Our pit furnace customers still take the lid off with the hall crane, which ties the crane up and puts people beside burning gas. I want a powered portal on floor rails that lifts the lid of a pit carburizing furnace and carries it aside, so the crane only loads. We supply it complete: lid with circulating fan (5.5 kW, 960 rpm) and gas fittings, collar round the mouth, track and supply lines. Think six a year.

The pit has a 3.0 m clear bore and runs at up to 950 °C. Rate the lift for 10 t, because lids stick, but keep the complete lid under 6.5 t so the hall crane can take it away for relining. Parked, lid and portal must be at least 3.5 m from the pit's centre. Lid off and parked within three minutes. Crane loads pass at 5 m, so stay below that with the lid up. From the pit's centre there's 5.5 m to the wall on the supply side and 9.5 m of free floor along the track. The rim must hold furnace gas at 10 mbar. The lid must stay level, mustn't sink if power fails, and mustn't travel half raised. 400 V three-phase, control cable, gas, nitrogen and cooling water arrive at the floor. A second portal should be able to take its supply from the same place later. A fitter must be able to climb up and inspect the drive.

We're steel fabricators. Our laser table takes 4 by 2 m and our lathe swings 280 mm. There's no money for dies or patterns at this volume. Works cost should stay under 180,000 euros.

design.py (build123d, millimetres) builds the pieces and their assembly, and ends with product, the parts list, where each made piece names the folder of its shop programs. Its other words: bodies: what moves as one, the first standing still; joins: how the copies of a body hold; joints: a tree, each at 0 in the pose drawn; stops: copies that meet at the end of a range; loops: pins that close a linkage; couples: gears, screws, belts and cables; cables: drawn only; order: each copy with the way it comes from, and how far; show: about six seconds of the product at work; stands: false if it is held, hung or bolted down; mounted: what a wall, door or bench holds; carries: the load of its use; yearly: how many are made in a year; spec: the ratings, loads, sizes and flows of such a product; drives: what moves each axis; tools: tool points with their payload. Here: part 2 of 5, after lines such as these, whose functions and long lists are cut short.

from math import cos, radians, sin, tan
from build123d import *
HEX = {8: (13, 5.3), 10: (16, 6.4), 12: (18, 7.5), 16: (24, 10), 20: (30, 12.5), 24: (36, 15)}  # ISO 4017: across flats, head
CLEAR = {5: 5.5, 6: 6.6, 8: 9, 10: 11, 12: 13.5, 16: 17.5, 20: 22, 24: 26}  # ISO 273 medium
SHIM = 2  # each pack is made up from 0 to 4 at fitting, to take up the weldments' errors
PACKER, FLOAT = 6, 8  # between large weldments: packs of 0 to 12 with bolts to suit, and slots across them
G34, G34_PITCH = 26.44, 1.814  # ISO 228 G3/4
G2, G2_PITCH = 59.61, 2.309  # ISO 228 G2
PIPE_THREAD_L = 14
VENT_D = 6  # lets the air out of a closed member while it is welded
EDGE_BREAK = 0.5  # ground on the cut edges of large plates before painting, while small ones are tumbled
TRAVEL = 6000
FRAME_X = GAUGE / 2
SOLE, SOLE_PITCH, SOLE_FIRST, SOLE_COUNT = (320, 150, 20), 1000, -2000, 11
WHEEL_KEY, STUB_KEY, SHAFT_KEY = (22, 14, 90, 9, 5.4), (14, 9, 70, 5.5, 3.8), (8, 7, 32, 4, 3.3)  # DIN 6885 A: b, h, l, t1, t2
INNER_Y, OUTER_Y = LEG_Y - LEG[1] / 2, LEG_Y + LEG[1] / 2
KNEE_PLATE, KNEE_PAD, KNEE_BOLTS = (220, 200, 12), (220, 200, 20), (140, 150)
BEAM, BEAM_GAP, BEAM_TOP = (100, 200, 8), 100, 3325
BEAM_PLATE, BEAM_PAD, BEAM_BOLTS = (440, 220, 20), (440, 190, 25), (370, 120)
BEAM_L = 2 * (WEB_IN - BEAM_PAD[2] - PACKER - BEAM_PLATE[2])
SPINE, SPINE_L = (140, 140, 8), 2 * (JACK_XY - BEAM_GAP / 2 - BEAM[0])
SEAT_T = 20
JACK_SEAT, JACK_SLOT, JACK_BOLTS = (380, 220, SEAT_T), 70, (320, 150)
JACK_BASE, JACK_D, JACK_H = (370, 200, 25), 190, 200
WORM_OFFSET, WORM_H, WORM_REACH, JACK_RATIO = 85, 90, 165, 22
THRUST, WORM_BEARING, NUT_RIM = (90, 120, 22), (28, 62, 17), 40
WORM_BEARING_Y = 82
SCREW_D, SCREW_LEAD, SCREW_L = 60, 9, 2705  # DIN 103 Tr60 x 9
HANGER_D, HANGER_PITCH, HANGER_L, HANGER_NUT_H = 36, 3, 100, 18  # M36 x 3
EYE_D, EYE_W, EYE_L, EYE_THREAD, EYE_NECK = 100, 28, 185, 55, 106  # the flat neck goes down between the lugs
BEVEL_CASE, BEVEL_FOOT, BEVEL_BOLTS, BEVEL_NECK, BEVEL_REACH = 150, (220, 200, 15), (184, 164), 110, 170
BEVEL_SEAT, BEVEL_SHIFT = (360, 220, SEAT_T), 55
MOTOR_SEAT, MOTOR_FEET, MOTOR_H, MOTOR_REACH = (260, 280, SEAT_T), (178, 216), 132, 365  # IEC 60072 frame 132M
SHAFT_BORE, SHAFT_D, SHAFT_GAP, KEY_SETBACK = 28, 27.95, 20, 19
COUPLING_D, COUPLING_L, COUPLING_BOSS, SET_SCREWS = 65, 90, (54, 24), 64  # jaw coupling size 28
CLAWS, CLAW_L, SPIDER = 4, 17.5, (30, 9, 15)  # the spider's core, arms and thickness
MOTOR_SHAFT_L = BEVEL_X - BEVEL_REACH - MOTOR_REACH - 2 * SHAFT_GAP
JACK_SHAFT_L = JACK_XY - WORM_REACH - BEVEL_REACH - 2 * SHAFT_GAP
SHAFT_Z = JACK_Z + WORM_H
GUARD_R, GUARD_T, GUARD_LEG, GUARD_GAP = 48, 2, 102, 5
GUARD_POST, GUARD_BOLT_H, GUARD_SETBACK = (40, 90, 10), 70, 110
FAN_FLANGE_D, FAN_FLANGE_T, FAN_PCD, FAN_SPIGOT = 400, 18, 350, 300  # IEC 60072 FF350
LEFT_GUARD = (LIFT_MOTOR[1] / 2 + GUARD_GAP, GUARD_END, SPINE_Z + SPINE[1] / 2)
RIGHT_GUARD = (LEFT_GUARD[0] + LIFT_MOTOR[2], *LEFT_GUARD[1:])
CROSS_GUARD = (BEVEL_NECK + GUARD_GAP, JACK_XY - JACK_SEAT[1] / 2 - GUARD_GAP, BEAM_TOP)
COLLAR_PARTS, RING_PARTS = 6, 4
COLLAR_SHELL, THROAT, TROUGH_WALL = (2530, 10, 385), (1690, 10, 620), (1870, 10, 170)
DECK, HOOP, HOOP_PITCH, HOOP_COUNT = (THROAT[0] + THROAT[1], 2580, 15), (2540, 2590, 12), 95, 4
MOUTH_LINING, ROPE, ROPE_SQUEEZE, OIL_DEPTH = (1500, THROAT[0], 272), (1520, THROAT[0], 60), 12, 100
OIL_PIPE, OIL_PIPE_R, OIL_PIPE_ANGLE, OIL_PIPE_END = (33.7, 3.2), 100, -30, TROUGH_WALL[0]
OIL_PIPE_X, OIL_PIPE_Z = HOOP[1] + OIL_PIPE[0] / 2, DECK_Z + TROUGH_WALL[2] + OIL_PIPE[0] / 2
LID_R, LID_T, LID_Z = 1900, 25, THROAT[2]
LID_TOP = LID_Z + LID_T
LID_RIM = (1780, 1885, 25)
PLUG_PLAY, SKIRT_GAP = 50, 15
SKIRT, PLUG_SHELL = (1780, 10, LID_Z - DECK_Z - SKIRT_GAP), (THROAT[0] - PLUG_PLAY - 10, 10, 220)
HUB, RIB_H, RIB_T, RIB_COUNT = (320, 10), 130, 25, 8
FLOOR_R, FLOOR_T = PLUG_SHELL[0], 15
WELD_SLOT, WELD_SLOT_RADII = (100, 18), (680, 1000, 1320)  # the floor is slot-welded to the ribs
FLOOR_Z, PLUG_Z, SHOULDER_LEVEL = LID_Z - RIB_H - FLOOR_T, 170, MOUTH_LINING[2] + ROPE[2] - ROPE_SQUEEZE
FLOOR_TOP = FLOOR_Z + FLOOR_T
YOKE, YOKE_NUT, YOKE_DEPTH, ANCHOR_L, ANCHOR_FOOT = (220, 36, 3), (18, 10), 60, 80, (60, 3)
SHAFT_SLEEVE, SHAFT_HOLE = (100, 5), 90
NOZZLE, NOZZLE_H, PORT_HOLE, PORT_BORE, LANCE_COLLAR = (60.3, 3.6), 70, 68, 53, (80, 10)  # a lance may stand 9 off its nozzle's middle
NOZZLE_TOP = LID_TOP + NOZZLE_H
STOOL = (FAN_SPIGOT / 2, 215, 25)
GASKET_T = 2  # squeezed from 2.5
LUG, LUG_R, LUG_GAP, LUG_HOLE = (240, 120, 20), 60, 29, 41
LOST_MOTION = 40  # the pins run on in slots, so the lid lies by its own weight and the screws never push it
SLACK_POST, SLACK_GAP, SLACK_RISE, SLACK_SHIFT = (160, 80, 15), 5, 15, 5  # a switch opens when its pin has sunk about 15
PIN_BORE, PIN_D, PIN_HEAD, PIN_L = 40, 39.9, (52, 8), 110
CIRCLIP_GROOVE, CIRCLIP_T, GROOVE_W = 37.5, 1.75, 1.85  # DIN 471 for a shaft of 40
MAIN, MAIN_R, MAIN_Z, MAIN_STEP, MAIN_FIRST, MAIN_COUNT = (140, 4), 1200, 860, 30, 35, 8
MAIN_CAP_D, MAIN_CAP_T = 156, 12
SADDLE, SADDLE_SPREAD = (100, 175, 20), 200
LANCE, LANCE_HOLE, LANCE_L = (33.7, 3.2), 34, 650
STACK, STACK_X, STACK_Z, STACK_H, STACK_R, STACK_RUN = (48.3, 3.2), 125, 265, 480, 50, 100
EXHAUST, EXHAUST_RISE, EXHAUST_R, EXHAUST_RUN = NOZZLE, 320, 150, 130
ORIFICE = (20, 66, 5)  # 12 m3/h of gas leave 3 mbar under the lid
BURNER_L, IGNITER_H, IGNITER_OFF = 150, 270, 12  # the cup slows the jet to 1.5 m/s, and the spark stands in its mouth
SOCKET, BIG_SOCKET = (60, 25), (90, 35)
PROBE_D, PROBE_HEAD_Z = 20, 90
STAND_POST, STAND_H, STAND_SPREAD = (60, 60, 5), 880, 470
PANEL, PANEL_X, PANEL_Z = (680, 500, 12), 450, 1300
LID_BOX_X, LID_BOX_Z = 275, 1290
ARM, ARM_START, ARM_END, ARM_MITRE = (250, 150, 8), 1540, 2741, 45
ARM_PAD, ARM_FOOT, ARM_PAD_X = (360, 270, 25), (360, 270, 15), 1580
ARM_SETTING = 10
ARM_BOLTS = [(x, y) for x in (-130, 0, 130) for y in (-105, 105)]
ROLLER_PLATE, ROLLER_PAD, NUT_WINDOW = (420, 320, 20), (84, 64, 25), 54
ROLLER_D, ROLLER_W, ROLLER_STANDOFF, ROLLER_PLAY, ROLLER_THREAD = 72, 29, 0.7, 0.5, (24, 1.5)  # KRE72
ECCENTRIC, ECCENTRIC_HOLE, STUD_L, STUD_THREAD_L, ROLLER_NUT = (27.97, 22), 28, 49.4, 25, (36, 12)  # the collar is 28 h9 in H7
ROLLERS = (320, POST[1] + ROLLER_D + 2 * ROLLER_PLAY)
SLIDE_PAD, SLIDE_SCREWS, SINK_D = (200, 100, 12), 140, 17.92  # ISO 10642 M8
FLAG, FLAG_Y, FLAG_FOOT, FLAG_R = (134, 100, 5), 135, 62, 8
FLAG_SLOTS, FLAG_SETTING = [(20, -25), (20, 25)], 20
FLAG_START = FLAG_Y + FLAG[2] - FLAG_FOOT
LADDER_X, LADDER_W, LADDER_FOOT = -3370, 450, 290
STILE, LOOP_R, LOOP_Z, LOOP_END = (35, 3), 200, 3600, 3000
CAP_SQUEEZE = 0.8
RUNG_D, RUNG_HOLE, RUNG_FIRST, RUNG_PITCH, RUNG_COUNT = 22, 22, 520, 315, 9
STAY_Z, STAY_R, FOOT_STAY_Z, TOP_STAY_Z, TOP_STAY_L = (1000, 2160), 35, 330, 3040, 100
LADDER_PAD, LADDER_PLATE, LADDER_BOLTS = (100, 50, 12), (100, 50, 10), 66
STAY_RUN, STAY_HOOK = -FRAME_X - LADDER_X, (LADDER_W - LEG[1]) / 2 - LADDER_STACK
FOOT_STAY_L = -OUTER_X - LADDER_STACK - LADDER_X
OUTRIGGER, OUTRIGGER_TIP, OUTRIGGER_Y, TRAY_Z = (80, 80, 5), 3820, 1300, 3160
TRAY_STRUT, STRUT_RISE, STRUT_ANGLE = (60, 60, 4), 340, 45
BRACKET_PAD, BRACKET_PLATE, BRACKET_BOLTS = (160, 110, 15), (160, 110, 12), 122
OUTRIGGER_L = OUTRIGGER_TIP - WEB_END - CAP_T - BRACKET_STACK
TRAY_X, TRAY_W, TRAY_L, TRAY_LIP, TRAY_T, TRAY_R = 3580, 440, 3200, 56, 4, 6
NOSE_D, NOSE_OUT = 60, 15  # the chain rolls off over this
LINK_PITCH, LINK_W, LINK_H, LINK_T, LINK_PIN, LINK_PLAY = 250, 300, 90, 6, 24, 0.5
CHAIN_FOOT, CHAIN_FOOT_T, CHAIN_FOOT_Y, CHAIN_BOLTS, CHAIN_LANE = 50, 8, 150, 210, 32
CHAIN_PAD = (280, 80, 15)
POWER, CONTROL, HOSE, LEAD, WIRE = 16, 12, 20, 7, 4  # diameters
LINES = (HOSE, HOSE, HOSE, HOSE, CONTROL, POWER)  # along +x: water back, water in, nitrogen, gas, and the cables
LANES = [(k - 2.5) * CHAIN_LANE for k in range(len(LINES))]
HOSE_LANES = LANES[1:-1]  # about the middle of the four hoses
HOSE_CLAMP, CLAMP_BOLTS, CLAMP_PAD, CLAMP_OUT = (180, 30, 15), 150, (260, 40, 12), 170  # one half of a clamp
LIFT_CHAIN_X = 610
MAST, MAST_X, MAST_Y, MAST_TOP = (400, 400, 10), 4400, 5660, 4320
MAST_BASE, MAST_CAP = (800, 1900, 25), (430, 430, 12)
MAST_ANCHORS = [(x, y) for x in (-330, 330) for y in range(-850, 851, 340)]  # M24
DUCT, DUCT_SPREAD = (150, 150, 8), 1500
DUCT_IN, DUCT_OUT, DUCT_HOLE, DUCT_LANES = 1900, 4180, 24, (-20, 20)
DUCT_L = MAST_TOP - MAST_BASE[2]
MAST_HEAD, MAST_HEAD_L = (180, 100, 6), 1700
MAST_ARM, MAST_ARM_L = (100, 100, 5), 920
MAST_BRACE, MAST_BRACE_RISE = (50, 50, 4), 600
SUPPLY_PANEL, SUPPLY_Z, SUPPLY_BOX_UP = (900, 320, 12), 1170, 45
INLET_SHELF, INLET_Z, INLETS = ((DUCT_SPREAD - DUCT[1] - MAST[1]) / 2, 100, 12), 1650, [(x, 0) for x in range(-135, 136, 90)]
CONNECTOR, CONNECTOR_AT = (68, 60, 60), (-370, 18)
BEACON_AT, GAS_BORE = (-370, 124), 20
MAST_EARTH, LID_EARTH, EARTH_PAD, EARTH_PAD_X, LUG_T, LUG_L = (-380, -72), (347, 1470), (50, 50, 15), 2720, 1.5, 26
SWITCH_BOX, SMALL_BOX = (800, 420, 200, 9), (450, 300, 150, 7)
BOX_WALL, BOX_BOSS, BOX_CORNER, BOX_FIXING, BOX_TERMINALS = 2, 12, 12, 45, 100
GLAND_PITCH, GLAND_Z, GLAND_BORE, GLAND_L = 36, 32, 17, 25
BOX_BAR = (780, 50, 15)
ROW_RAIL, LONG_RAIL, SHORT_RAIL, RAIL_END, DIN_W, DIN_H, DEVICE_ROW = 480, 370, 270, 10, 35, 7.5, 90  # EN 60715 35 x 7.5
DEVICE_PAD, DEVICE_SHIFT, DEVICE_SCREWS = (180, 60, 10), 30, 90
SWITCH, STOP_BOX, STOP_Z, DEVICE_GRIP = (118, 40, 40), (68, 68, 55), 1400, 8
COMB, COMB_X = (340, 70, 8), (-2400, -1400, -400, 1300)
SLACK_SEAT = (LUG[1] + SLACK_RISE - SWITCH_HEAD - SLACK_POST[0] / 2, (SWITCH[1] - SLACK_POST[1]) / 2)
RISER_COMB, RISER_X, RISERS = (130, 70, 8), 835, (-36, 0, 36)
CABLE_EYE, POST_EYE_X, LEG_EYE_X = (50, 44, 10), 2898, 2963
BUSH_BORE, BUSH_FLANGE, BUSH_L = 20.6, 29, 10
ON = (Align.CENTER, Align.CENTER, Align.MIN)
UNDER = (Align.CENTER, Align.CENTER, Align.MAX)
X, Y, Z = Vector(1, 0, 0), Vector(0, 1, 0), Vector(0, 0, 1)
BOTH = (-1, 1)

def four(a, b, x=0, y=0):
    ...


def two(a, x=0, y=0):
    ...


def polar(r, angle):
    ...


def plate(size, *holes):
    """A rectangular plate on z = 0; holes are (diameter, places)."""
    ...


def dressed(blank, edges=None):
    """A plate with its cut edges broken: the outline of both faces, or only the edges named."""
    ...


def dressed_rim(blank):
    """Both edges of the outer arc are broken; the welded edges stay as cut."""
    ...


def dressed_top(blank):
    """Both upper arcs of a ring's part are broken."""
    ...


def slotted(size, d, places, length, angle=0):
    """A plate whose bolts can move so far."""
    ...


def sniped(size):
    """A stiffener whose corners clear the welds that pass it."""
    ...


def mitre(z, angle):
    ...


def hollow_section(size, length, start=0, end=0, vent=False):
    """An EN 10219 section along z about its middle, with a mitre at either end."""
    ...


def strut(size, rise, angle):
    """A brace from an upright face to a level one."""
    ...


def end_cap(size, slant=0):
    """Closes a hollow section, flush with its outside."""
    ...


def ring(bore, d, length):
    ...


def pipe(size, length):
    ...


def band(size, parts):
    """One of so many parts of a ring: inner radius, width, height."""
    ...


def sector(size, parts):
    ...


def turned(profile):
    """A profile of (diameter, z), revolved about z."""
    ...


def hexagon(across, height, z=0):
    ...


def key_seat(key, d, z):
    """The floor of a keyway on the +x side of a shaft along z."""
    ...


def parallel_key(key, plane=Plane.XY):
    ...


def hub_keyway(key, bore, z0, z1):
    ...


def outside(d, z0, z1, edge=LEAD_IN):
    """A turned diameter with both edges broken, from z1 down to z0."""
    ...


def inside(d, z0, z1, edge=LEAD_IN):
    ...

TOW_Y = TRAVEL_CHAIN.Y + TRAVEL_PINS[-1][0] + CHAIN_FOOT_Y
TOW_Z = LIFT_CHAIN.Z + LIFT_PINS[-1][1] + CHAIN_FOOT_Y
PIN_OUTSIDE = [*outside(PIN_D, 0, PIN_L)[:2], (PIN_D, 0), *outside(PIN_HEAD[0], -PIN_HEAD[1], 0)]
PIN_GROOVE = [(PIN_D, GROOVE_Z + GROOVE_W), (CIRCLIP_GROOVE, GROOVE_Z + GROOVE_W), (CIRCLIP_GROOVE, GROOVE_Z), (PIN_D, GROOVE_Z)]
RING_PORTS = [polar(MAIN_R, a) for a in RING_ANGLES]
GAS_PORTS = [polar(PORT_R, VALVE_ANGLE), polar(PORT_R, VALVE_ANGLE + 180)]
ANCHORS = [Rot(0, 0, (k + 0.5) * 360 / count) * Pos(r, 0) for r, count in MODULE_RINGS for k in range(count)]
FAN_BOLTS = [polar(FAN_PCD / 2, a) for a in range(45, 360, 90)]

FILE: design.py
def make_knee_shim():
    return plate((*KNEE_PAD[:2], PACKER), (CLEAR[16], four(*KNEE_BOLTS)))


def make_knee_pad():
    return plate(KNEE_PAD, (16, four(*KNEE_BOLTS)))


# ======================================================================== Lift
def make_cross_beam():
    return hollow_section(BEAM, BEAM_L, vent=True)


def make_beam_plate():
    return dressed(slotted(BEAM_PLATE, CLEAR[20], four(*BEAM_BOLTS), FLOAT))


def make_beam_shim():
    return plate((*BEAM_PAD[:2], PACKER), (CLEAR[20], four(*BEAM_BOLTS)))


def make_beam_pad():
    return dressed(plate(BEAM_PAD, (20, four(*BEAM_BOLTS))))


def make_spine():
    return hollow_section(SPINE, SPINE_L, vent=True)


def under_jack(size, hole):
    """The slot lets the jack slide into its coupling with the screw in place."""
    with BuildPart() as part:
        add(plate(size, (hole, four(*JACK_BOLTS))))
        with BuildSketch():
            with Locations((0, JACK_SEAT[1] / 2)):
                SlotCenterToCenter(JACK_SEAT[1], JACK_SLOT, rotation=90)
        extrude(amount=SEAT_T, mode=Mode.SUBTRACT)
    return part.part


def make_jack_seat():
    return dressed(under_jack(JACK_SEAT, 16))


def make_jack_shim():
    return under_jack((*JACK_BASE[:2], SHIM), CLEAR[16])


def make_gearbox_shim():
    return plate((*BEVEL_FOOT[:2], SHIM), (CLEAR[12], four(*BEVEL_BOLTS)))


def make_motor_shim():
    return plate((*MOTOR_SEAT[:2], SHIM), (CLEAR[10], four(*MOTOR_FEET)))


def make_gearbox_seat():
    return dressed(plate(BEVEL_SEAT, (12, four(*BEVEL_BOLTS, -BEVEL_SHIFT))))


def make_motor_seat():
    return dressed(plate(MOTOR_SEAT, (CLEAR[10], four(*MOTOR_FEET))))


def make_jack_housing():
    low, high = WORM_H - NUT_RIM / 2 - THRUST[2], WORM_H + NUT_RIM / 2 + THRUST[2]
    worm = Plane((-WORM_OFFSET, 0, WORM_H), z_dir=Y)
    with BuildPart() as part:
        with BuildSketch():
            RectangleRounded(*JACK_BASE[:2], 22)
        extrude(amount=JACK_BASE[2])
        add(turned([(0, 0), (JACK_D - 14, 0), (JACK_D - 14, 138), (JACK_D, 138), (JACK_D, 160), (120, 160), (100, JACK_H), (0, JACK_H)]))
        with PolarLocations(78, 6):
            add(hexagon(*HEX[10], 160))
        with Locations(worm):
            Cylinder(44, 210)
            Cylinder(WORM_BEARING[1] / 2, 2 * (WORM_BEARING_Y + WORM_BEARING[2]), mode=Mode.SUBTRACT)
            Hole(SHAFT_BORE / 2 + 1)
        add(turned([(0, 29), (92, 29), (92, low), (THRUST[1], low), (THRUST[1], low + 15), (150, low + 15), (150, high - 15),
                    (THRUST[1], high - 15), (THRUST[1], high), (92, high), (92, 151), (0, 151)]), mode=Mode.SUBTRACT)
        Hole(SCREW_D / 2 + 0.15)
        with GridLocations(*JACK_BOLTS, 2, 2):
            Hole(CLEAR[16] / 2)
    return part.part


def make_jack_nut():
    """The bronze worm wheel, threaded for the screw."""
    low, high = WORM_H - NUT_RIM / 2 + 0.05, WORM_H + NUT_RIM / 2 - 0.05
    return turned([(SCREW_D, 30), (THRUST[0] - 0.1, 30), (THRUST[0] - 0.1, low), (132, low), (132, high), (THRUST[0] - 0.1, high), (THRUST[0] - 0.1, 150), (SCREW_D, 150)])


def keyed_shaft(reach):
    with BuildPart() as part:
        add(turned([(0, reach), *outside(SHAFT_D, -reach, reach), (0, -reach)]))
        for s in BOTH:
            add(parallel_key(SHAFT_KEY, key_seat(SHAFT_KEY, SHAFT_BORE, s * (reach - KEY_SETBACK))))
    return part.part


def make_jack_worm():
    with BuildPart() as part:
        add(keyed_shaft(WORM_REACH))
        Cylinder(18.5, 2 * WORM_BEARING_Y - 0.2)
    return part.part


def make_jack_screw():
    """Rising screw with its hanger thread below and its stop collar on top."""
    return turned([(0, 0), (HANGER_D, 0), (HANGER_D, HANGER_L), (SCREW_D - 8, HANGER_L), (SCREW_D, HANGER_L + 4), (SCREW_D, SCREW_L - 25),
                   (SCREW_D + 20, SCREW_L - 25), (SCREW_D + 20, SCREW_L), (0, SCREW_L)])


def make_bevel_case():
    with BuildPart() as part:
        with Locations((0, 0, WORM_H)):
            Box(BEVEL_CASE, BEVEL_CASE, BEVEL_CASE)
        fillet(part.edges().filter_by(Axis.Z), 12)
        add(plate(BEVEL_FOOT, (CLEAR[12], four(*BEVEL_BOLTS))))
        with Locations(*[Plane((0, 0, WORM_H), z_dir=way) for way in (Y, -Y, -X)]):
            with Locations((0, 0, 60)):
                Cylinder(42, BEVEL_NECK - 60, align=ON)
                Cylinder(WORM_BEARING[1] / 2, WORM_BEARING_Y + WORM_BEARING[2] - 60, align=ON, mode=Mode.SUBTRACT)
                Cylinder(SHAFT_BORE / 2 + 1, BEVEL_NECK, align=ON, mode=Mode.SUBTRACT)
        with Locations((0, 0, WORM_H)):
            Box(BEVEL_CASE - 24, BEVEL_CASE - 24, BEVEL_CASE - 24, mode=Mode.SUBTRACT)
    return part.part


def bevel_gear():
    return turned([(0, 32), (63, 32), (99, 50), (84, 58), (36, 58), (36, WORM_BEARING_Y - 0.1), (0, WORM_BEARING_Y - 0.1)])


def make_bevel_input():
    with BuildPart() as part:
        add(keyed_shaft(BEVEL_REACH))
        split(bisect_by=Plane.XY.offset(40), keep=Keep.TOP)
        add(bevel_gear())
    return part.part


def make_bevel_output():
    with BuildPart() as part:
        add(keyed_shaft(BEVEL_REACH))
        add(bevel_gear())
    return part.part


def line_shaft(length):
    with BuildPart() as part:
        Cylinder(SHAFT_D / 2, length)
        chamfer(part.edges().filter_by(GeomType.CIRCLE), 0.4)
        for s in BOTH:
            add(parallel_key(SHAFT_KEY, key_seat(SHAFT_KEY, SHAFT_BORE, s * (length / 2 - KEY_SETBACK))), mode=Mode.SUBTRACT)
    return part.part


def make_short_line_shaft():
    return line_shaft(MOTOR_SHAFT_L)


def make_long_line_shaft():
    return line_shaft(JACK_SHAFT_L)


def make_coupling_spider():
    core, arm, t = SPIDER
    with BuildPart() as part:
        with BuildSketch():
            Circle(core / 2)
            with PolarLocations(COUPLING_D / 4 + 5, 2 * CLAWS):
                Rectangle(COUPLING_D / 2, arm)
            Circle(COUPLING_D / 2, mode=Mode.INTERSECT)
            Circle(core / 2 - 5, mode=Mode.SUBTRACT)
        extrude(amount=t / 2, both=True)
    return part.part


def make_coupling():
    """One of a jaw coupling's two hubs, about the middle of the spider."""
    boss, step = COUPLING_BOSS[0], COUPLING_L / 2 - COUPLING_BOSS[1]
    with BuildPart() as part:
        add(turned([*outside(boss, step, COUPLING_L / 2)[:2], (boss, step), (COUPLING_D, step), (COUPLING_D, SHAFT_GAP / 2),
                    *inside(SHAFT_BORE, SHAFT_GAP / 2, COUPLING_L / 2, 0.5)[::-1]]))
        with BuildSketch(Plane.XY.offset(SHAFT_GAP / 2)):
            with PolarLocations(0, CLAWS):
                Polygon((0, 0), (COUPLING_D, 0), polar(COUPLING_D, 180 / CLAWS), align=None)
            with PolarLocations(0, CLAWS, angular_range=180):
                Rectangle(2 * COUPLING_D, SPIDER[1], mode=Mode.SUBTRACT)
            Circle(COUPLING_D / 2, mode=Mode.INTERSECT)
            Circle(SPIDER[0] / 2 + 1, mode=Mode.SUBTRACT)
        extrude(amount=-CLAW_L)
        add(hub_keyway(SHAFT_KEY, SHAFT_BORE, SHAFT_GAP / 2, COUPLING_L / 2), mode=Mode.SUBTRACT)
        with Locations(Plane((boss / 2, 0, SET_SCREWS / 2), z_dir=X)):
            Hole(6 / 2, boss / 2)
    return part.part


def guard_bolts(guard):
    """Along the guard from its middle, and up from the shaft."""
    start, end, level = guard
    return two(end - start - 2 * GUARD_SETBACK, y=level + GUARD_BOLT_H - SHAFT_Z)


def shaft_guard(guard):
    """A round-topped hood along x, over one line shaft and both its couplings."""
    with BuildPart() as part:
        with BuildSketch(Plane.YZ):
            with Locations((0, -GUARD_LEG)):
                SlotCenterToCenter(2 * GUARD_LEG, 2 * (GUARD_R + GUARD_T), rotation=90)
                SlotCenterToCenter(2 * GUARD_LEG, 2 * GUARD_R, rotation=90, mode=Mode.SUBTRACT)
        extrude(amount=(guard[1] - guard[0]) / 2, both=True)
        split(bisect_by=Plane.XY.offset(-GUARD_LEG), keep=Keep.TOP)
        with Locations(*[Plane((x, GUARD_R + GUARD_T, z), z_dir=Y) for x, z in guard_bolts(guard)]):
            Hole(CLEAR[8] / 2, 2 * GUARD_T)
    return part.part


def make_left_guard():
    return shaft_guard(LEFT_GUARD)


def make_right_guard():
    return shaft_guard(RIGHT_GUARD)


def make_cross_guard():
    return shaft_guard(CROSS_GUARD)


def make_guard_post():
    return plate(GUARD_POST, (8, [(0, GUARD_BOLT_H - GUARD_POST[1] / 2)]))


def make_rod_end():
    with BuildPart() as part:
        Cylinder(EYE_D / 2, EYE_W - 6, rotation=(90, 0, 0))
        Cylinder(PIN_BORE / 2 + 6, EYE_W, rotation=(90, 0, 0))
        with Locations((0, 0, 30)):
            Box(44, EYE_W - 6, EYE_NECK - 26, align=ON)
        add(turned([(0, EYE_NECK), (50, EYE_NECK), (56, EYE_NECK + 14), (56, EYE_L), (HANGER_D, EYE_L), (HANGER_D, EYE_L - EYE_THREAD - 10), (0, EYE_L - EYE_THREAD - 10)]))
        with Locations(Plane.XZ):
            Hole(PIN_BORE / 2)
    return part.part


def make_hanger_nut():
    with BuildPart() as part:
        add(hexagon(55, HANGER_NUT_H))
        Hole(HANGER_D / 2)
    return part.part


def make_hanger_pin():
    return turned([(0, PIN_L), *PIN_OUTSIDE[:2], *PIN_GROOVE, *PIN_OUTSIDE[2:], (0, -PIN_HEAD[1])])


def make_circlip():
    inner = CIRCLIP_GROOVE / 2
    with BuildPart() as part:
        with BuildSketch():
            with Locations((0, 0.9)):
                Circle(inner + 3.5)
            with Locations((0, -inner - 1)):
                RectangleRounded(15.6, 9, 1)
                Rectangle(5.6, 14, mode=Mode.SUBTRACT)
            Circle(inner, mode=Mode.SUBTRACT)
            with Locations(*two(10.6, y=-inner - 2.8)):
                Circle(1.25, mode=Mode.SUBTRACT)
        extrude(amount=CIRCLIP_T)
    return part.part


# ======================================================================== Furnace collar
def make_collar_shell():
    return band(COLLAR_SHELL, COLLAR_PARTS)


def make_collar_hoop():
    return dressed_rim(sector(HOOP, COLLAR_PARTS))


def make_collar_deck():
    return dressed_rim(sector(DECK, COLLAR_PARTS))


def make_throat():
    return band(THROAT, RING_PARTS)


def make_trough_wall():
    return dressed_top(band(TROUGH_WALL, RING_PARTS))


def make_seal_oil():
    """The liquid, drawn as it stands round the dipped skirt"""
    with BuildPart() as part:
        add(sector((DECK[0], TROUGH_WALL[0], OIL_DEPTH), 1))
        with Locations((0, 0, SKIRT_GAP - 1)):
            add(band((SKIRT[0] - 1, SKIRT[1] + 2, SKIRT[2]), 1), mode=Mode.SUBTRACT)
    return part.part


def make_oil_pipe():
    """Fills the trough from the oil tank in the pit."""
    return bent(OIL_PIPE, [(0, 0), (0, OIL_PIPE_Z), (OIL_PIPE_X - OIL_PIPE_END, OIL_PIPE_Z)], OIL_PIPE_R)


# ======================================================================== Lid
def half_disc(r, thickness, *holes):
    with BuildPart() as part:
        with BuildSketch():
            Circle(r)
            for d, places in holes:
                with Locations(*places):
                    Circle(d / 2, mode=Mode.SUBTRACT)
            split(bisect_by=Plane.ZX, keep=Keep.TOP)
        extrude(amount=thickness)
    return part.part


def make_lid_plate():
    return dressed_rim(half_disc(LID_R, LID_T, (SHAFT_HOLE, [(0, 0)]), (PORT_HOLE, RING_PORTS + GAS_PORTS)))


def make_lid_floor():
    with BuildPart() as part:
        add(half_disc(FLOOR_R, FLOOR_T, (SHAFT_HOLE, [(0, 0)]), (PORT_BORE, RING_PORTS + GAS_PORTS)))
        with BuildSketch():
            for r in WELD_SLOT_RADII:
                with PolarLocations(r, RIB_COUNT):
                    SlotOverall(*WELD_SLOT)
        extrude(amount=FLOOR_T, mode=Mode.SUBTRACT)
    return part.part


def make_nozzle():
    """Stands on the floor, welded gas-tight from below, and passes freely through the lid plate: the room between the ribs is open to the hall only."""
    return pipe(NOZZLE, NOZZLE_TOP - FLOOR_TOP)


def make_shaft_sleeve():
    """Welded gas-tight to floor and lid plate, through their holes."""
    return pipe(SHAFT_SLEEVE, RIB_H)


def make_lance_collar():
    """Two of these close a nozzle round its lance, wherever that has come to stand."""
    return half_disc(LANCE_COLLAR[0] / 2, LANCE_COLLAR[1], (LANCE_HOLE, [(0, 0)]))


def make_lid_rim():
    return dressed_top(sector(LID_RIM, RING_PARTS))


def make_lid_hub():
    with BuildPart() as part:
        add(pipe(HUB, RIB_H))
        with Locations(Plane((HUB[0] / 2, 0, RIB_H / 2), z_dir=X)):
            Hole(VENT_D / 2, 2 * HUB[1])
    return part.part


def make_lid_rib():
    return sniped((FLOOR_R - HUB[0] / 2, RIB_H, RIB_T))


def make_plug_shell():
    return band(PLUG_SHELL, RING_PARTS)


def make_lid_skirt():
    return band(SKIRT, RING_PARTS)


def make_lining():
    """Stepped, so that its shoulder lies on the seal rope. The modules go in squeezed by a tenth; their joints aren't drawn"""
    plug, shoulder, top = 2 * (MOUTH_LINING[0] - PLUG_PLAY), SHOULDER_LEVEL - PLUG_Z, FLOOR_Z - PLUG_Z
    with BuildPart() as part:
        add(turned([(0, 0), (plug, 0), (plug, shoulder), (2 * FLOOR_R, shoulder), (2 * FLOOR_R, top), (0, top)]))
        for d, places in ((SHAFT_HOLE, [(0, 0)]), (PORT_BORE, GAS_PORTS), (LANCE_HOLE, RING_PORTS[:MAIN_COUNT]), (PROBE_D + 2, RING_PORTS[MAIN_COUNT:])):
            with Locations(*places):
                Hole(d / 2)
        with Locations(*[Pos(0, 0, top) * place for place in ANCHORS]):
            CounterBoreHole(CLEAR[10] / 2, ANCHOR_FOOT[0] / 2 + 1, ANCHOR_FOOT[1] + 1, ANCHOR_L + 2)
            add(make_module_yoke(), mode=Mode.SUBTRACT)
    return part.part


def make_module_yoke():
    """Lies in the folds on a module's cool side; its nut is run onto the stud through the fibre."""
    with BuildPart() as part:
        with Locations((0, 0, -YOKE_DEPTH)):
            Box(*YOKE, align=UNDER)
            Cylinder(YOKE_NUT[0] / 2, YOKE[2] + YOKE_NUT[1], align=UNDER)
        Hole(10 / 2)
    return part.part


def make_lining_anchor():
    """Its foot is welded under the floor, which has no hole for it and so stays gas-tight."""
    d, t = ANCHOR_FOOT
    return turned([(0, 0), (d, 0), (d, -t), (10, -t), *outside(10, -ANCHOR_L, 0)[2:], (0, -ANCHOR_L)])


def fan_ring(bore, d, thickness, hole):
    with BuildPart() as part:
        add(ring(bore, d, thickness))
        with Locations(*FAN_BOLTS):
            Hole(hole / 2)
    return part.part


def fan_stool(register):
    return fan_ring(register, 2 * STOOL[1], STOOL[2], 16)


def make_fan_stool():
    return dressed_rim(fan_stool(FAN_SPIGOT))


def make_fan_gasket():
    return fan_ring(FAN_SPIGOT + 1, FAN_FLANGE_D, GASKET_T, CLEAR[16])


def make_lifting_lug():
    with BuildPart() as part:
        with BuildSketch():
            with BuildLine():
                shoulder = Vector(0, LUG[1]) + Vector(polar(LUG_R, 25))
                Polyline((-shoulder.X, shoulder.Y), (-LUG[0] / 2, 0), (LUG[0] / 2, 0), shoulder)
                CenterArc((0, LUG[1]), LUG_R, 25, 130)
            make_face()
            with Locations((0, LUG[1] - LOST_MOTION / 2)):
                SlotOverall(PIN_D + LOST_MOTION, LUG_HOLE, rotation=90, mode=Mode.SUBTRACT)
        extrude(amount=LUG[2])
    return part.part


def make_slack_post():
    """Its edge is flush with the switch's sensing face."""
    return plate(SLACK_POST, (5, two(DEVICE_SCREWS, *SLACK_SEAT)))


def make_gas_main():
    half = MAIN_R * tan(radians(MAIN_STEP / 2))
    with BuildPart() as part:
        Cylinder(MAIN[0] / 2, 2 * half + MAIN[0])
        Hole(MAIN[0] / 2 - MAIN[1])
        split(bisect_by=mitre(-half, -MAIN_STEP / 2), keep=Keep.TOP)
        split(bisect_by=mitre(half, MAIN_STEP / 2), keep=Keep.BOTTOM)
        with Locations(Plane((0, MAIN[0] / 2, 0), z_dir=Y)):
            Hole(LANCE_HOLE / 2, 20)
    return part.part


def make_main_cap():
    return ring(G34, MAIN_CAP_D, MAIN_CAP_T)


def make_saddle():
    with BuildPart() as part:
        with BuildSketch():
            Rectangle(SADDLE[0], SADDLE[1], align=(Align.CENTER, Align.MIN))
            with Locations((0, MAIN_Z - LID_TOP)):
                Circle(MAIN[0] / 2, mode=Mode.SUBTRACT)
        extrude(amount=SADDLE[2])
    return part.part


def make_lance():
    return pipe(LANCE, LANCE_L)


def bent(size, corners, r):
    """Pipe or rod that starts up along z and is bent in the xz plane."""
    with BuildPart() as part:
        with BuildLine(Plane.XZ):
            FilletPolyline(*corners, radius=r)
        with BuildSketch():
            Circle(size[0] / 2)
            if size[1]:
                Circle(size[0] / 2 - size[1], mode=Mode.SUBTRACT)
        sweep()
    return part.part


def make_exhaust():
    return bent(EXHAUST, [(0, 0), (0, EXHAUST_RISE + EXHAUST_R), (EXHAUST_R + EXHAUST_RUN, EXHAUST_RISE + EXHAUST_R)], EXHAUST_R)


def make_exhaust_orifice():
    return ring(*ORIFICE)


def make_burner_cup():
    return pipe(EXHAUST, BURNER_L)


def make_igniter():
    with BuildPart() as part:
        add(turned([(0, -PIPE_THREAD_L), (G34, -PIPE_THREAD_L), (G34, 0), (30, 0), (30, 90), (14, 100), (14, IGNITER_H - 40), (4, IGNITER_H - 40), (4, IGNITER_H), (0, IGNITER_H)]))
        add(hexagon(32, 14))
    return part.part


def make_gas_valve():
    with BuildPart() as part:
        add(turned([(0, -PIPE_THREAD_L), (G34, -PIPE_THREAD_L), (G34, 0), (30, 0), (30, 100), (20, 100), (20, 130), (0, 130)]))
        add(hexagon(36, 14))
        with Locations(Plane((0, 0, 55), z_dir=X)):
            Box(60, 60, 50)
            Cylinder(22, 90, align=ON)
        Hole(7)
    return part.part


def make_hose_union():
    with BuildPart() as part:
        add(turned([(0, -PIPE_THREAD_L), (G34, -PIPE_THREAD_L), (G34, 0), (HOSE, 0), (HOSE, 50), (0, 50)]))
        add(hexagon(32, 20))
        Hole(7)
    return part.part


def make_valve_socket():
    return turned([(48, 0), (BIG_SOCKET[0], 0), BIG_SOCKET, (G2, BIG_SOCKET[1]), (G2, 10), (48, 10)])


def make_pressure_valve():
    with BuildPart() as part:
        add(turned([(0, -20), (G2, -20), (G2, 0), (70, 0), (70, 50), (170, 80), (170, 140), (290, 170), (320, 170), (320, 192), (290, 192),
                    (220, 250), (80, 270), (80, 330), (0, 330)]))
        add(hexagon(75, 25))
        with Locations((STACK_X, 0, STACK_Z)):
            Cylinder(STACK[0] / 2 + 6, 80, align=UNDER)
        add(turned([(0, -20), (48, -20), (48, 60), (150, 90), (150, 145), (260, 180), (200, 235), (0, 240)]), mode=Mode.SUBTRACT)
    return part.part


def make_vent_stack():
    return bent(STACK, [(0, 0), (0, STACK_H), (-STACK_RUN, STACK_H)], STACK_R)


def make_probe():
    tip = PLUG_Z - 60 - NOZZLE_TOP - SOCKET[1]
    with BuildPart() as part:
        add(turned([(0, tip), (PROBE_D, tip), (PROBE_D, -PIPE_THREAD_L), (G34, -PIPE_THREAD_L), (G34, 0), (22, 0), (22, PROBE_HEAD_Z - 40), (70, PROBE_HEAD_Z - 20),
                    (70, PROBE_HEAD_Z + 20), (45, PROBE_HEAD_Z + 38), (0, PROBE_HEAD_Z + 38)]))
        add(hexagon(32, 14))
    return part.part


def make_stand_post():
    return hollow_section(STAND_POST, STAND_H)


def make_stand_cap():
    return end_cap(STAND_POST)


def box_fixings(box):
    return (box[0] - 2 * BOX_FIXING, box[1] - 2 * BOX_FIXING)


def make_stand_panel():
    return dressed(plate(PANEL, (10, two(CHAIN_BOLTS, LIFT_CHAIN_X - PANEL_X, TOW_Z - PANEL_Z)),
                         (8, four(*box_fixings(SMALL_BOX)[::-1], LID_BOX_X - PANEL_X, LID_BOX_Z - PANEL_Z) + [(LID_EARTH[0] - PANEL_X, LID_EARTH[1] - PANEL_Z)])))


# ======================================================================== Lid guides
def make_guide_arm():
    return hollow_section(ARM, ARM_END - ARM_START, ARM_MITRE)


def make_arm_cap():
    return dressed(end_cap(ARM, ARM_MITRE))


def make_arm_pad():
    return dressed(plate(ARM_PAD, (16, ARM_BOLTS)))


def make_arm_foot():
    """The slots set the slide pad's gap to the post."""
    return dressed(slotted(ARM_FOOT, CLEAR[16], ARM_BOLTS, ARM_SETTING))


def make_roller_plate():
    return dressed(plate(ROLLER_PLATE, (NUT_WINDOW, four(*ROLLERS)), (8, two(SLIDE_SCREWS) + [(y, -FLAG_START - x) for x, y in FLAG_SLOTS])))


def make_roller_pad():
    return plate(ROLLER_PAD, (ECCENTRIC_HOLE, [(0, 0)]))


def make_slide_pad():
    with BuildPart() as part:
        Box(*SLIDE_PAD, align=ON)
        with Locations(*[(x, y, SLIDE_PAD[2]) for x, y in two(SLIDE_SCREWS)]):
            CounterSinkHole(CLEAR[8] / 2, SINK_D / 2 + 1, counter_sink_angle=90)
    return part.part


def make_switch_flag():
    """The slots set the heights at which the lift stops."""
    reach, width, t = FLAG
    with BuildPart() as part:
        with BuildSketch(Plane.XZ) as section:
            Polygon((0, 0), (FLAG_FOOT, 0), (FLAG_FOOT, reach), (FLAG_FOOT - t, reach), (FLAG_FOOT - t, t), (0, t), align=None)
            fillet(section.vertices().sort_by_distance((FLAG_FOOT - t, t, 0))[0], FLAG_R)
            fillet(section.vertices().sort_by_distance((FLAG_FOOT, 0, 0))[0], FLAG_R + t)
        extrude(amount=width / 2, both=True)
        with BuildSketch():
            with Locations(*FLAG_SLOTS):
                SlotCenterToCenter(FLAG_SETTING, CLEAR[8], rotation=90)
        extrude(amount=t, mode=Mode.SUBTRACT)
    return part.part


def make_roller_nut():
    with BuildPart() as part:
        add(hexagon(*ROLLER_NUT))
        Hole(ROLLER_THREAD[0] / 2)
    return part.part


def make_roller_stud():
    end = ROLLER_STANDOFF + ROLLER_W + 0.2
    with BuildPart() as part:
        add(turned([(0, -STUD_L), (ROLLER_THREAD[0], -STUD_L), (ROLLER_THREAD[0], -ECCENTRIC[1]), (ECCENTRIC[0], -ECCENTRIC[1]), (ECCENTRIC[0], 0),
                    (44, 0), (44, ROLLER_STANDOFF), (36, ROLLER_STANDOFF), (36, end), (44, end), (44, end + ROLLER_STANDOFF), (0, end + ROLLER_STANDOFF)]))
        add(hexagon(14, 10, end - 7), mode=Mode.SUBTRACT)
    return part.part


def make_guide_roller():
    low, high = ROLLER_STANDOFF + 0.1, ROLLER_STANDOFF + ROLLER_W + 0.1
    return turned([(36.1, high), *outside(ROLLER_D, low, high), (36.1, low)])


# ======================================================================== Ladder
def make_stile():
    with BuildPart() as part:
        with BuildLine(Plane.XZ):
            Line((0, LADDER_FOOT), (0, LOOP_Z))
            CenterArc((LOOP_R, LOOP_Z), LOOP_R, 180, -180)
            Line((2 * LOOP_R, LOOP_Z), (2 * LOOP_R, LOOP_END))
        with BuildSketch(Plane.XY.offset(LADDER_FOOT)):
            Circle(STILE[0] / 2)
            Circle(STILE[0] / 2 - STILE[1], mode=Mode.SUBTRACT)
        sweep()
        with BuildSketch(Plane.XZ):
            with Locations(*[(0, RUNG_FIRST + k * RUNG_PITCH) for k in range(RUNG_COUNT)], (2 * LOOP_R, TOP_STAY_Z)):
                Circle(RUNG_HOLE / 2)
        extrude(amount=STILE[0], both=True, mode=Mode.SUBTRACT)
        with BuildSketch(Plane.YZ):
            with Locations(*[(0, z) for z in (FOOT_STAY_Z, *STAY_Z)]):
                Circle(RUNG_HOLE / 2)
        extrude(amount=STILE[0], mode=Mode.SUBTRACT)
    return part.part


def make_stile_cap():
    bore = STILE[0] - 2 * STILE[1] + CAP_SQUEEZE
    return turned([(0, 5), (STILE[0] - 4, 5), (STILE[0], 3), (STILE[0], 0), (bore, 0), (bore, -11), (bore - 2, -13), (0, -13)])


def make_rung():
    return ring(0, RUNG_D, LADDER_W + STILE[0])


def make_ladder_stay():
    return bent((RUNG_D, 0), [(0, 0), (0, STAY_RUN), (STAY_HOOK, STAY_RUN)], STAY_R)


def make_foot_stay():
    return ring(0, RUNG_D, FOOT_STAY_L)


def make_top_stay():
    return ring(0, RUNG_D, TOP_STAY_L)

def make_ladder_plate():
    return plate(LADDER_PLATE, (CLEAR[10], two(LADDER_BOLTS)))


def make_ladder_pad():
    return plate(LADDER_PAD, (10, two(LADDER_BOLTS)))


# ======================================================================== Chain tray and drag chains
def make_outrigger():
    return hollow_section(OUTRIGGER, OUTRIGGER_L)


def make_outrigger_cap():
    return end_cap(OUTRIGGER)


def make_tray_strut():
    return strut(TRAY_STRUT, STRUT_RISE, STRUT_ANGLE)


def make_bracket_plate():
    return plate(BRACKET_PLATE, (CLEAR[12], two(BRACKET_BOLTS)))


def make_bracket_pad():
    return plate(BRACKET_PAD, (12, two(BRACKET_BOLTS)))


def make_tray():
    with BuildPart() as part:
        with BuildSketch(Plane.XZ):
            RectangleRounded(TRAY_W, 3 * TRAY_LIP, TRAY_R + TRAY_T, align=(Align.CENTER, Align.MIN))
            with Locations((0, TRAY_T)):
                RectangleRounded(TRAY_W - 2 * TRAY_T, 2 * TRAY_LIP, TRAY_R, align=(Align.CENTER, Align.MIN), mode=Mode.SUBTRACT)
        extrude(amount=-TRAY_L)
        split(bisect_by=Plane.XY.offset(TRAY_T + TRAY_LIP), keep=Keep.BOTTOM)
        chamfer(part.edges().group_by(Axis.Y)[-1] + part.edges().filter_by(Axis.Y).group_by(Axis.Z)[-1], EDGE_BREAK)  # the other end is welded to the nose
        with Locations(*two(CHAIN_BOLTS, y=TOW_Y + OUTER_Y)):
            Hole(CLEAR[10] / 2)
    return part.part


def make_tray_nose():
    return dressed(ring(0, NOSE_D, TRAY_W))


def make_chain_pad():
    return plate(CHAIN_PAD, (10, two(CHAIN_BOLTS)))


def make_clamp_pad():
    return plate(CLAMP_PAD, (8, two(CLAMP_BOLTS, CLAMP_OUT - CLAMP_PAD[0] / 2)))


def make_hose_clamp():
    """One half: the hoses are laid in with their end fittings on."""
    with BuildPart() as part:
        add(plate(HOSE_CLAMP, (CLEAR[8], two(CLAMP_BOLTS))))
        with Locations(*[Plane((lane, 0, 0), z_dir=Y) for lane in HOSE_LANES]):
            Hole(HOSE / 2)
    return part.part


def link_plates(y0, y1, pin=None):
    """A pair of side plates: the outer ones with an eye at y = 0, or the inner ones with their pins."""
    x = LINK_W / 2 - LINK_T if pin is None else LINK_W / 2 - 2 * LINK_T - LINK_PLAY
    with BuildPart() as part:
        with BuildSketch(Plane.YZ.offset(x)):
            with Locations(((y0 + y1) / 2, 0)):
                SlotCenterToCenter(y1 - y0, LINK_H)
            if pin is None:
                Circle(LINK_PIN / 2 + 0.2, mode=Mode.SUBTRACT)
        extrude(amount=LINK_T)
        if pin is not None:
            with Locations(Plane((x, pin, 0), z_dir=X)):
                Cylinder(LINK_PIN / 2, 2 * LINK_T + 3, align=ON)
        mirror(about=Plane.YZ)
    return part.part


def make_chain_link():
    with BuildPart() as part:
        with Locations(*[(0, LINK_PITCH / 2, s * (LINK_H / 2 - 9)) for s in BOTH]):
            Box(LINK_W - 2, 40, 10)
        add(link_plates(0, LINK_PITCH - LINK_H - 5))
        add(link_plates(LINK_H + 5, LINK_PITCH, pin=LINK_PITCH))
    return part.part


def strain_relief(y, side):
    """The end bracket's clamp round cables and hoses. It opens, like the links' cross bars; that isn't drawn"""
    with BuildPart() as part:
        with BuildSketch(Plane.XZ.offset(-y)):
            with Locations((0, side * (CHAIN_FOOT - CHAIN_FOOT_T - 30))):
                Rectangle(len(LINES) * CHAIN_LANE, 60)
            for lane, d in zip(LANES, LINES):
                with Locations((lane, 0)):
                    Circle(d / 2 + 0.1, mode=Mode.SUBTRACT)
        extrude(amount=8, both=True)
    return part.part


def make_chain_fixed_end():
    with BuildPart() as part:
        with Locations((0, -CHAIN_FOOT_Y, CHAIN_FOOT - CHAIN_FOOT_T)):
            add(plate((LINK_W - 2 * LINK_T - 4, CHAIN_PAD[1], CHAIN_FOOT_T), (CLEAR[10], two(CHAIN_BOLTS))))
        add(link_plates(-CHAIN_FOOT_Y - 30, 0, pin=0))
        add(strain_relief(30 - CHAIN_FOOT_Y, 1))
    return part.part


def make_chain_moving_end():
    with BuildPart() as part:
        with Locations((0, CHAIN_FOOT_Y, -CHAIN_FOOT)):
            add(plate((LINK_W - 2, CHAIN_PAD[1], CHAIN_FOOT_T), (10.5, two(CHAIN_BOLTS))))
        add(link_plates(0, CHAIN_FOOT_Y + 30))
        add(strain_relief(CHAIN_FOOT_Y - 30, -1))
    return part.part


# ======================================================================== Mast
def make_mast():
    return hollow_section(MAST, DUCT_L - MAST_CAP[2], vent=True)


def make_mast_base():
    return dressed(plate(MAST_BASE, (28, MAST_ANCHORS)))


def make_mast_cap():
    return dressed(plate(MAST_CAP))


def make_duct_post():
    middle = MAST_TOP - DUCT_L / 2
    with BuildPart() as part:
        add(hollow_section(DUCT, DUCT_L))
        with Locations(*[Plane((DUCT[0] / 2, lane, DUCT_IN - middle), z_dir=X) for lane in DUCT_LANES],
                       *[Plane((lane, DUCT[1] / 2, DUCT_OUT - middle), z_dir=Y) for lane in DUCT_LANES]):
            Hole(DUCT_HOLE / 2, 2 * DUCT[2])
    return part.part


def make_mast_head():
    return hollow_section(MAST_HEAD, MAST_HEAD_L)


def make_mast_arm():
    return hollow_section(MAST_ARM, MAST_ARM_L)


def make_mast_head_cap():
    return end_cap(MAST_HEAD)


def make_mast_arm_cap():
    return end_cap(MAST_ARM)


def make_mast_brace():
    return strut(MAST_BRACE, MAST_BRACE_RISE, STRUT_ANGLE)


def make_supply_panel():
    return dressed(plate(SUPPLY_PANEL, (8, four(*box_fixings(SMALL_BOX), SUPPLY_BOX_UP) + [MAST_EARTH]),
                         (5, [(CONNECTOR_AT[0], CONNECTOR_AT[1] + s * DEVICE_SCREWS / 2) for s in BOTH])))


def make_inlet_shelf():
    return dressed(plate(INLET_SHELF, (GAS_BORE, INLETS)))


def make_beacon():
    with BuildPart() as part:
        add(turned([(0, -PIPE_THREAD_L), (G34, -PIPE_THREAD_L), (G34, 0), (40, 0), (40, 30), (92, 40), (92, 95), (84, 95), (84, 170), (0, 170)]))
        fillet(part.edges().sort_by(Axis.Z)[-1], 30)
        add(hexagon(46, 16))
    return part.part


# ======================================================================== Electrics
def gland_lanes(box):
    return [(k - (box[3] - 1) / 2) * GLAND_PITCH for k in range(box[3])]


def box_corners(box):
    return four(box[0] - 2 * BOX_CORNER, box[1] - 2 * BOX_CORNER)


def box_rails(box):
    """The DIN rails of an enclosure: terminals at both ends, and between them two rows of switchgear, or one in a small box."""
    ends = [Pos(s * (box[0] / 2 - BOX_TERMINALS), 0, BOX_BOSS) * Rot(0, 0, 90) for s in BOTH]
    return ends + ([Pos(0, s * DEVICE_ROW, BOX_BOSS) for s in BOTH] if box == SWITCH_BOX else [Pos(0, 0, BOX_BOSS) * Rot(0, 0, 90)])


def rail_screws(box):
    lengths = [LONG_RAIL, LONG_RAIL, ROW_RAIL, ROW_RAIL] if box == SWITCH_BOX else [SHORT_RAIL] * 3
    return [tuple((rail * Pos(*p)).position)[:2] for rail, length in zip(box_rails(box), lengths) for p in two(length - 2 * RAIL_END)]


def enclosure(box):
    """Open toward +z, with corner posts for the cover, rail bosses and a row of glands at each end."""
    with BuildPart() as part:
        with BuildSketch():
            RectangleRounded(box[0], box[1], 5)
        extrude(amount=box[2])
        with BuildSketch(Plane.XY.offset(BOX_WALL)):
            Rectangle(box[0] - 2 * BOX_WALL, box[1] - 2 * BOX_WALL)
            with Locations(*box_corners(box)):
                Rectangle(22, 22, mode=Mode.SUBTRACT)
        extrude(amount=box[2], mode=Mode.SUBTRACT)
        with Locations(*rail_screws(box)):
            Cylinder(7, BOX_BOSS, align=ON)
            with Locations((0, 0, BOX_BOSS)):
                Hole(5 / 2, 9)
        with Locations(*[(x, y, box[2]) for x, y in box_corners(box)]):
            Hole(5 / 2, 16)
        with GridLocations(*box_fixings(box), 2, 2):
            Hole(CLEAR[8] / 2)
        with Locations(*[Plane((s * box[0] / 2, y, GLAND_Z), z_dir=X * s) for s in BOTH for y in gland_lanes(box)]):
            add(hexagon(27, GLAND_L))
            Hole(GLAND_BORE / 2, GLAND_L + 1)
    return part.part


def cover(box):
    with BuildPart() as part:
        with BuildSketch():
            RectangleRounded(box[0], box[1], 5)
            with Locations(*box_corners(box)):
                Circle(CLEAR[5] / 2, mode=Mode.SUBTRACT)
        extrude(amount=BOX_WALL)
    return part.part


def din_rail(length):
    with BuildPart() as part:
        Box(length, 27, DIN_H, align=ON)
        with Locations((0, 0, DIN_H)):
            Box(length, DIN_W, 1, align=UNDER)
            Box(length, 25, DIN_H - 1, align=UNDER, mode=Mode.SUBTRACT)
        with Locations(*two(length - 2 * RAIL_END)):
            Hole(CLEAR[5] / 2)
    return part.part


def rail_device(size, poles):
    """A stepped housing with two rows of screw terminals, whose barbs snap under the rail's lips."""
    w, h, depth = size
    lip = DIN_W / 2
    with BuildPart() as part:
        with BuildSketch(Plane.YZ):
            Polygon((0, 0), (lip, 0), (lip, -1), (lip - 0.6, -1), (lip + 0.4, -4), (lip + 2, -4), (lip + 2, 0), (h / 2, 0),
                    (h / 2, depth - 14), (h / 2 - 16, depth - 14), (h / 2 - 16, depth), (0, depth), align=None)
            mirror(about=Plane.YZ)
        extrude(amount=w / 2, both=True)
        with Locations((0, 0, depth - 14)):
            with GridLocations(w / poles, h - 16, poles, 2):
                Hole(2.5, 5)
    return part.part


def make_box_bar():
    return dressed(plate(BOX_BAR, (8, two(box_fixings(SWITCH_BOX)[0]))))


def make_device_pad():
    return plate(DEVICE_PAD, (5, two(DEVICE_SCREWS, -DEVICE_SHIFT)))


COMB_ROW = BOX_BAR[2] + GLAND_Z - COMB[1] / 2
COMB_HOLES, RISER_HOLES = [(lane, COMB_ROW) for lane in gland_lanes(SWITCH_BOX)], [(lane, COMB_ROW) for lane in RISERS]


def make_cable_comb():
    return dressed(plate(COMB, (DUCT_HOLE, COMB_HOLES)))


def make_riser_comb():
    return plate(RISER_COMB, (DUCT_HOLE, RISER_HOLES))


def make_cable_eye():
    return plate(CABLE_EYE, (DUCT_HOLE, [(0, 0)]))


def make_earth_pad():
    return plate(EARTH_PAD, (8, [(0, 0)]))


def make_earth_lug():
    with BuildPart() as part:
        with BuildSketch():
            Circle(7.5)
            Rectangle(LUG_L - 8, LEAD, align=(Align.MIN, Align.CENTER))
            Circle(4.2, mode=Mode.SUBTRACT)
        extrude(amount=LUG_T)
        with Locations(Plane((LUG_L, 0, LEAD / 2 + 0.5), z_dir=X)):
            Cylinder(LEAD / 2, 13, align=UNDER)
    return part.part


def make_cable_grommet():
    return turned([(BUSH_BORE, 3), (BUSH_FLANGE, 3), (BUSH_FLANGE, 0), (DUCT_HOLE + 0.1, 0), (DUCT_HOLE + 0.1, 1 - BUSH_L), (DUCT_HOLE - 1, -BUSH_L), (BUSH_BORE, -BUSH_L)])


def make_supply_connector():
    """The floor cabinet's keyed plug goes in here."""
    with BuildPart() as part:
        Box(*CONNECTOR, align=ON)
        fillet(part.edges().filter_by(Axis.Z), 6)
        add(plate((DEVICE_SCREWS + 18, 30, DEVICE_GRIP), (CLEAR[5], two(DEVICE_SCREWS))))
        with BuildSketch(Plane.XY.offset(CONNECTOR[2])):
            RectangleRounded(CONNECTOR[0] - 12, CONNECTOR[1] - 16, 3)
            with Locations((12, CONNECTOR[1] / 2 - 8)):
                Rectangle(6, 8, mode=Mode.SUBTRACT)
        extrude(amount=-22, mode=Mode.SUBTRACT)
        with Locations((0, 0, CONNECTOR[2] - 22)):
            with Locations((0, -12)), GridLocations(9, 0, 5, 1):
                Cylinder(2, 16, align=ON)
            with Locations((0, 6)), GridLocations(7, 9, 6, 2):
                Cylinder(0.8, 16, align=ON)
    return part.part


def make_limit_switch():
    with BuildPart() as part:
        Box(*SWITCH, align=ON)
        chamfer(part.edges().filter_by(Axis.X), 2)
        with Locations(*[(x, y, SWITCH[2]) for x, y in two(DEVICE_SCREWS)]):
            CounterBoreHole(CLEAR[5] / 2, 5.5, SWITCH[2] - DEVICE_GRIP)
    return part.part


def make_emergency_stop():
    top = STOP_BOX[2]
    with BuildPart() as part:
        Box(*STOP_BOX, align=ON)
        fillet(part.edges().filter_by(Axis.Z), 6)
        add(plate((DEVICE_SCREWS + 18, 30, DEVICE_GRIP), (CLEAR[5], two(DEVICE_SCREWS))))
        add(turned([(0, top), (28, top), (28, top + 18), (40, top + 18), (40, top + 28), (28, top + 33), (0, top + 33)]))
    return part.part


# ======================================================================== Screws
def hex_bolt(d, length):
    across, head = HEX[d]
    with BuildPart() as part:
        add(hexagon(across, head))
        add(turned([(0, 0), (1.2 * across, 0), (1.2 * across, head - 0.06 * across), (0.98 * across, head), (0, head)]), mode=Mode.INTERSECT)
        add(turned([(0, 0), (d, 0), (d, 0.6 - length), (d - 1.2, -length), (0, -length)]))
    return part.part


def cap_screw(length):
    """ISO 4762 M5."""
    with BuildPart() as part:
        add(turned([(0, 5), (7.7, 5), (8.5, 4.5), (8.5, 0), (5, 0), (5, 0.6 - length), (3.8, -length), (0, -length)]))
        add(hexagon(4, 3, 2.25), mode=Mode.SUBTRACT)
    return part.part


def make_motor_nut():
    """ISO 7040 M10."""
    with BuildPart() as part:
        add(hexagon(HEX[10][0], 8.4))
        add(turned([(0, 8.4), (15, 8.4), (12.8, 11.4), (0, 11.4)]))
        Hole(10 / 2)
    return part.part


def make_pad_screw():
    with BuildPart() as part:
        add(turned([(0, 0), (SINK_D, 0), (8, (8 - SINK_D) / 2), (8, -25), (0, -25)]))
        add(hexagon(5, 3, -3), mode=Mode.SUBTRACT)
    return part.part


def make_set_screw():
    with BuildPart() as part:
        add(turned([(0, 0), (6, 0), (6, -9.4), (4.8, -10), (0, -10)]))
        add(hexagon(3, 3.5, -3.5), mode=Mode.SUBTRACT)
    return part.part


# ======================================================================== Where every copy stands
def at(x, y, z, x_dir=X, z_dir=Z):
    return Plane((x, y, z), x_dir=x_dir, z_dir=z_dir).location


def on(places, points=((0, 0),), z=0):
    """A pattern on each of the places, z above it."""
    return [place * Pos(x, y, z) for place in places for x, y in points]


def round_about(parts, z, first=0):
    return [Pos(0, 0, z) * Rot(0, 0, first + k * 360 / parts) for k in range(parts)]


def leaning(x, y, z, way, rise, angle):
    """A strut that starts on an upright face at x, y, z and leans toward way along x."""
    run, up = polar(1, angle)
    return at(x + way * rise / 2 * run / up, y, z + rise / 2, (-way * up, 0, run), (way * run, 0, up))


CORNERS = [(sx, sy) for sx in BOTH for sy in BOTH]
FLIP = Rot(180, 0, 0)
UPRIGHT = Rot(90, 0, 0)
PLACES = {}

# ---- Track
PLACES["Sole plate"] = [Pos(sx * FRAME_X, SOLE_FIRST + k * SOLE_PITCH, 0) for sx in BOTH for k in range(SOLE_COUNT)]
PLACES["Rail"] = [at(sx * FRAME_X, TRAVEL / 2, SOLE[2], -X, Y) for sx in BOTH]
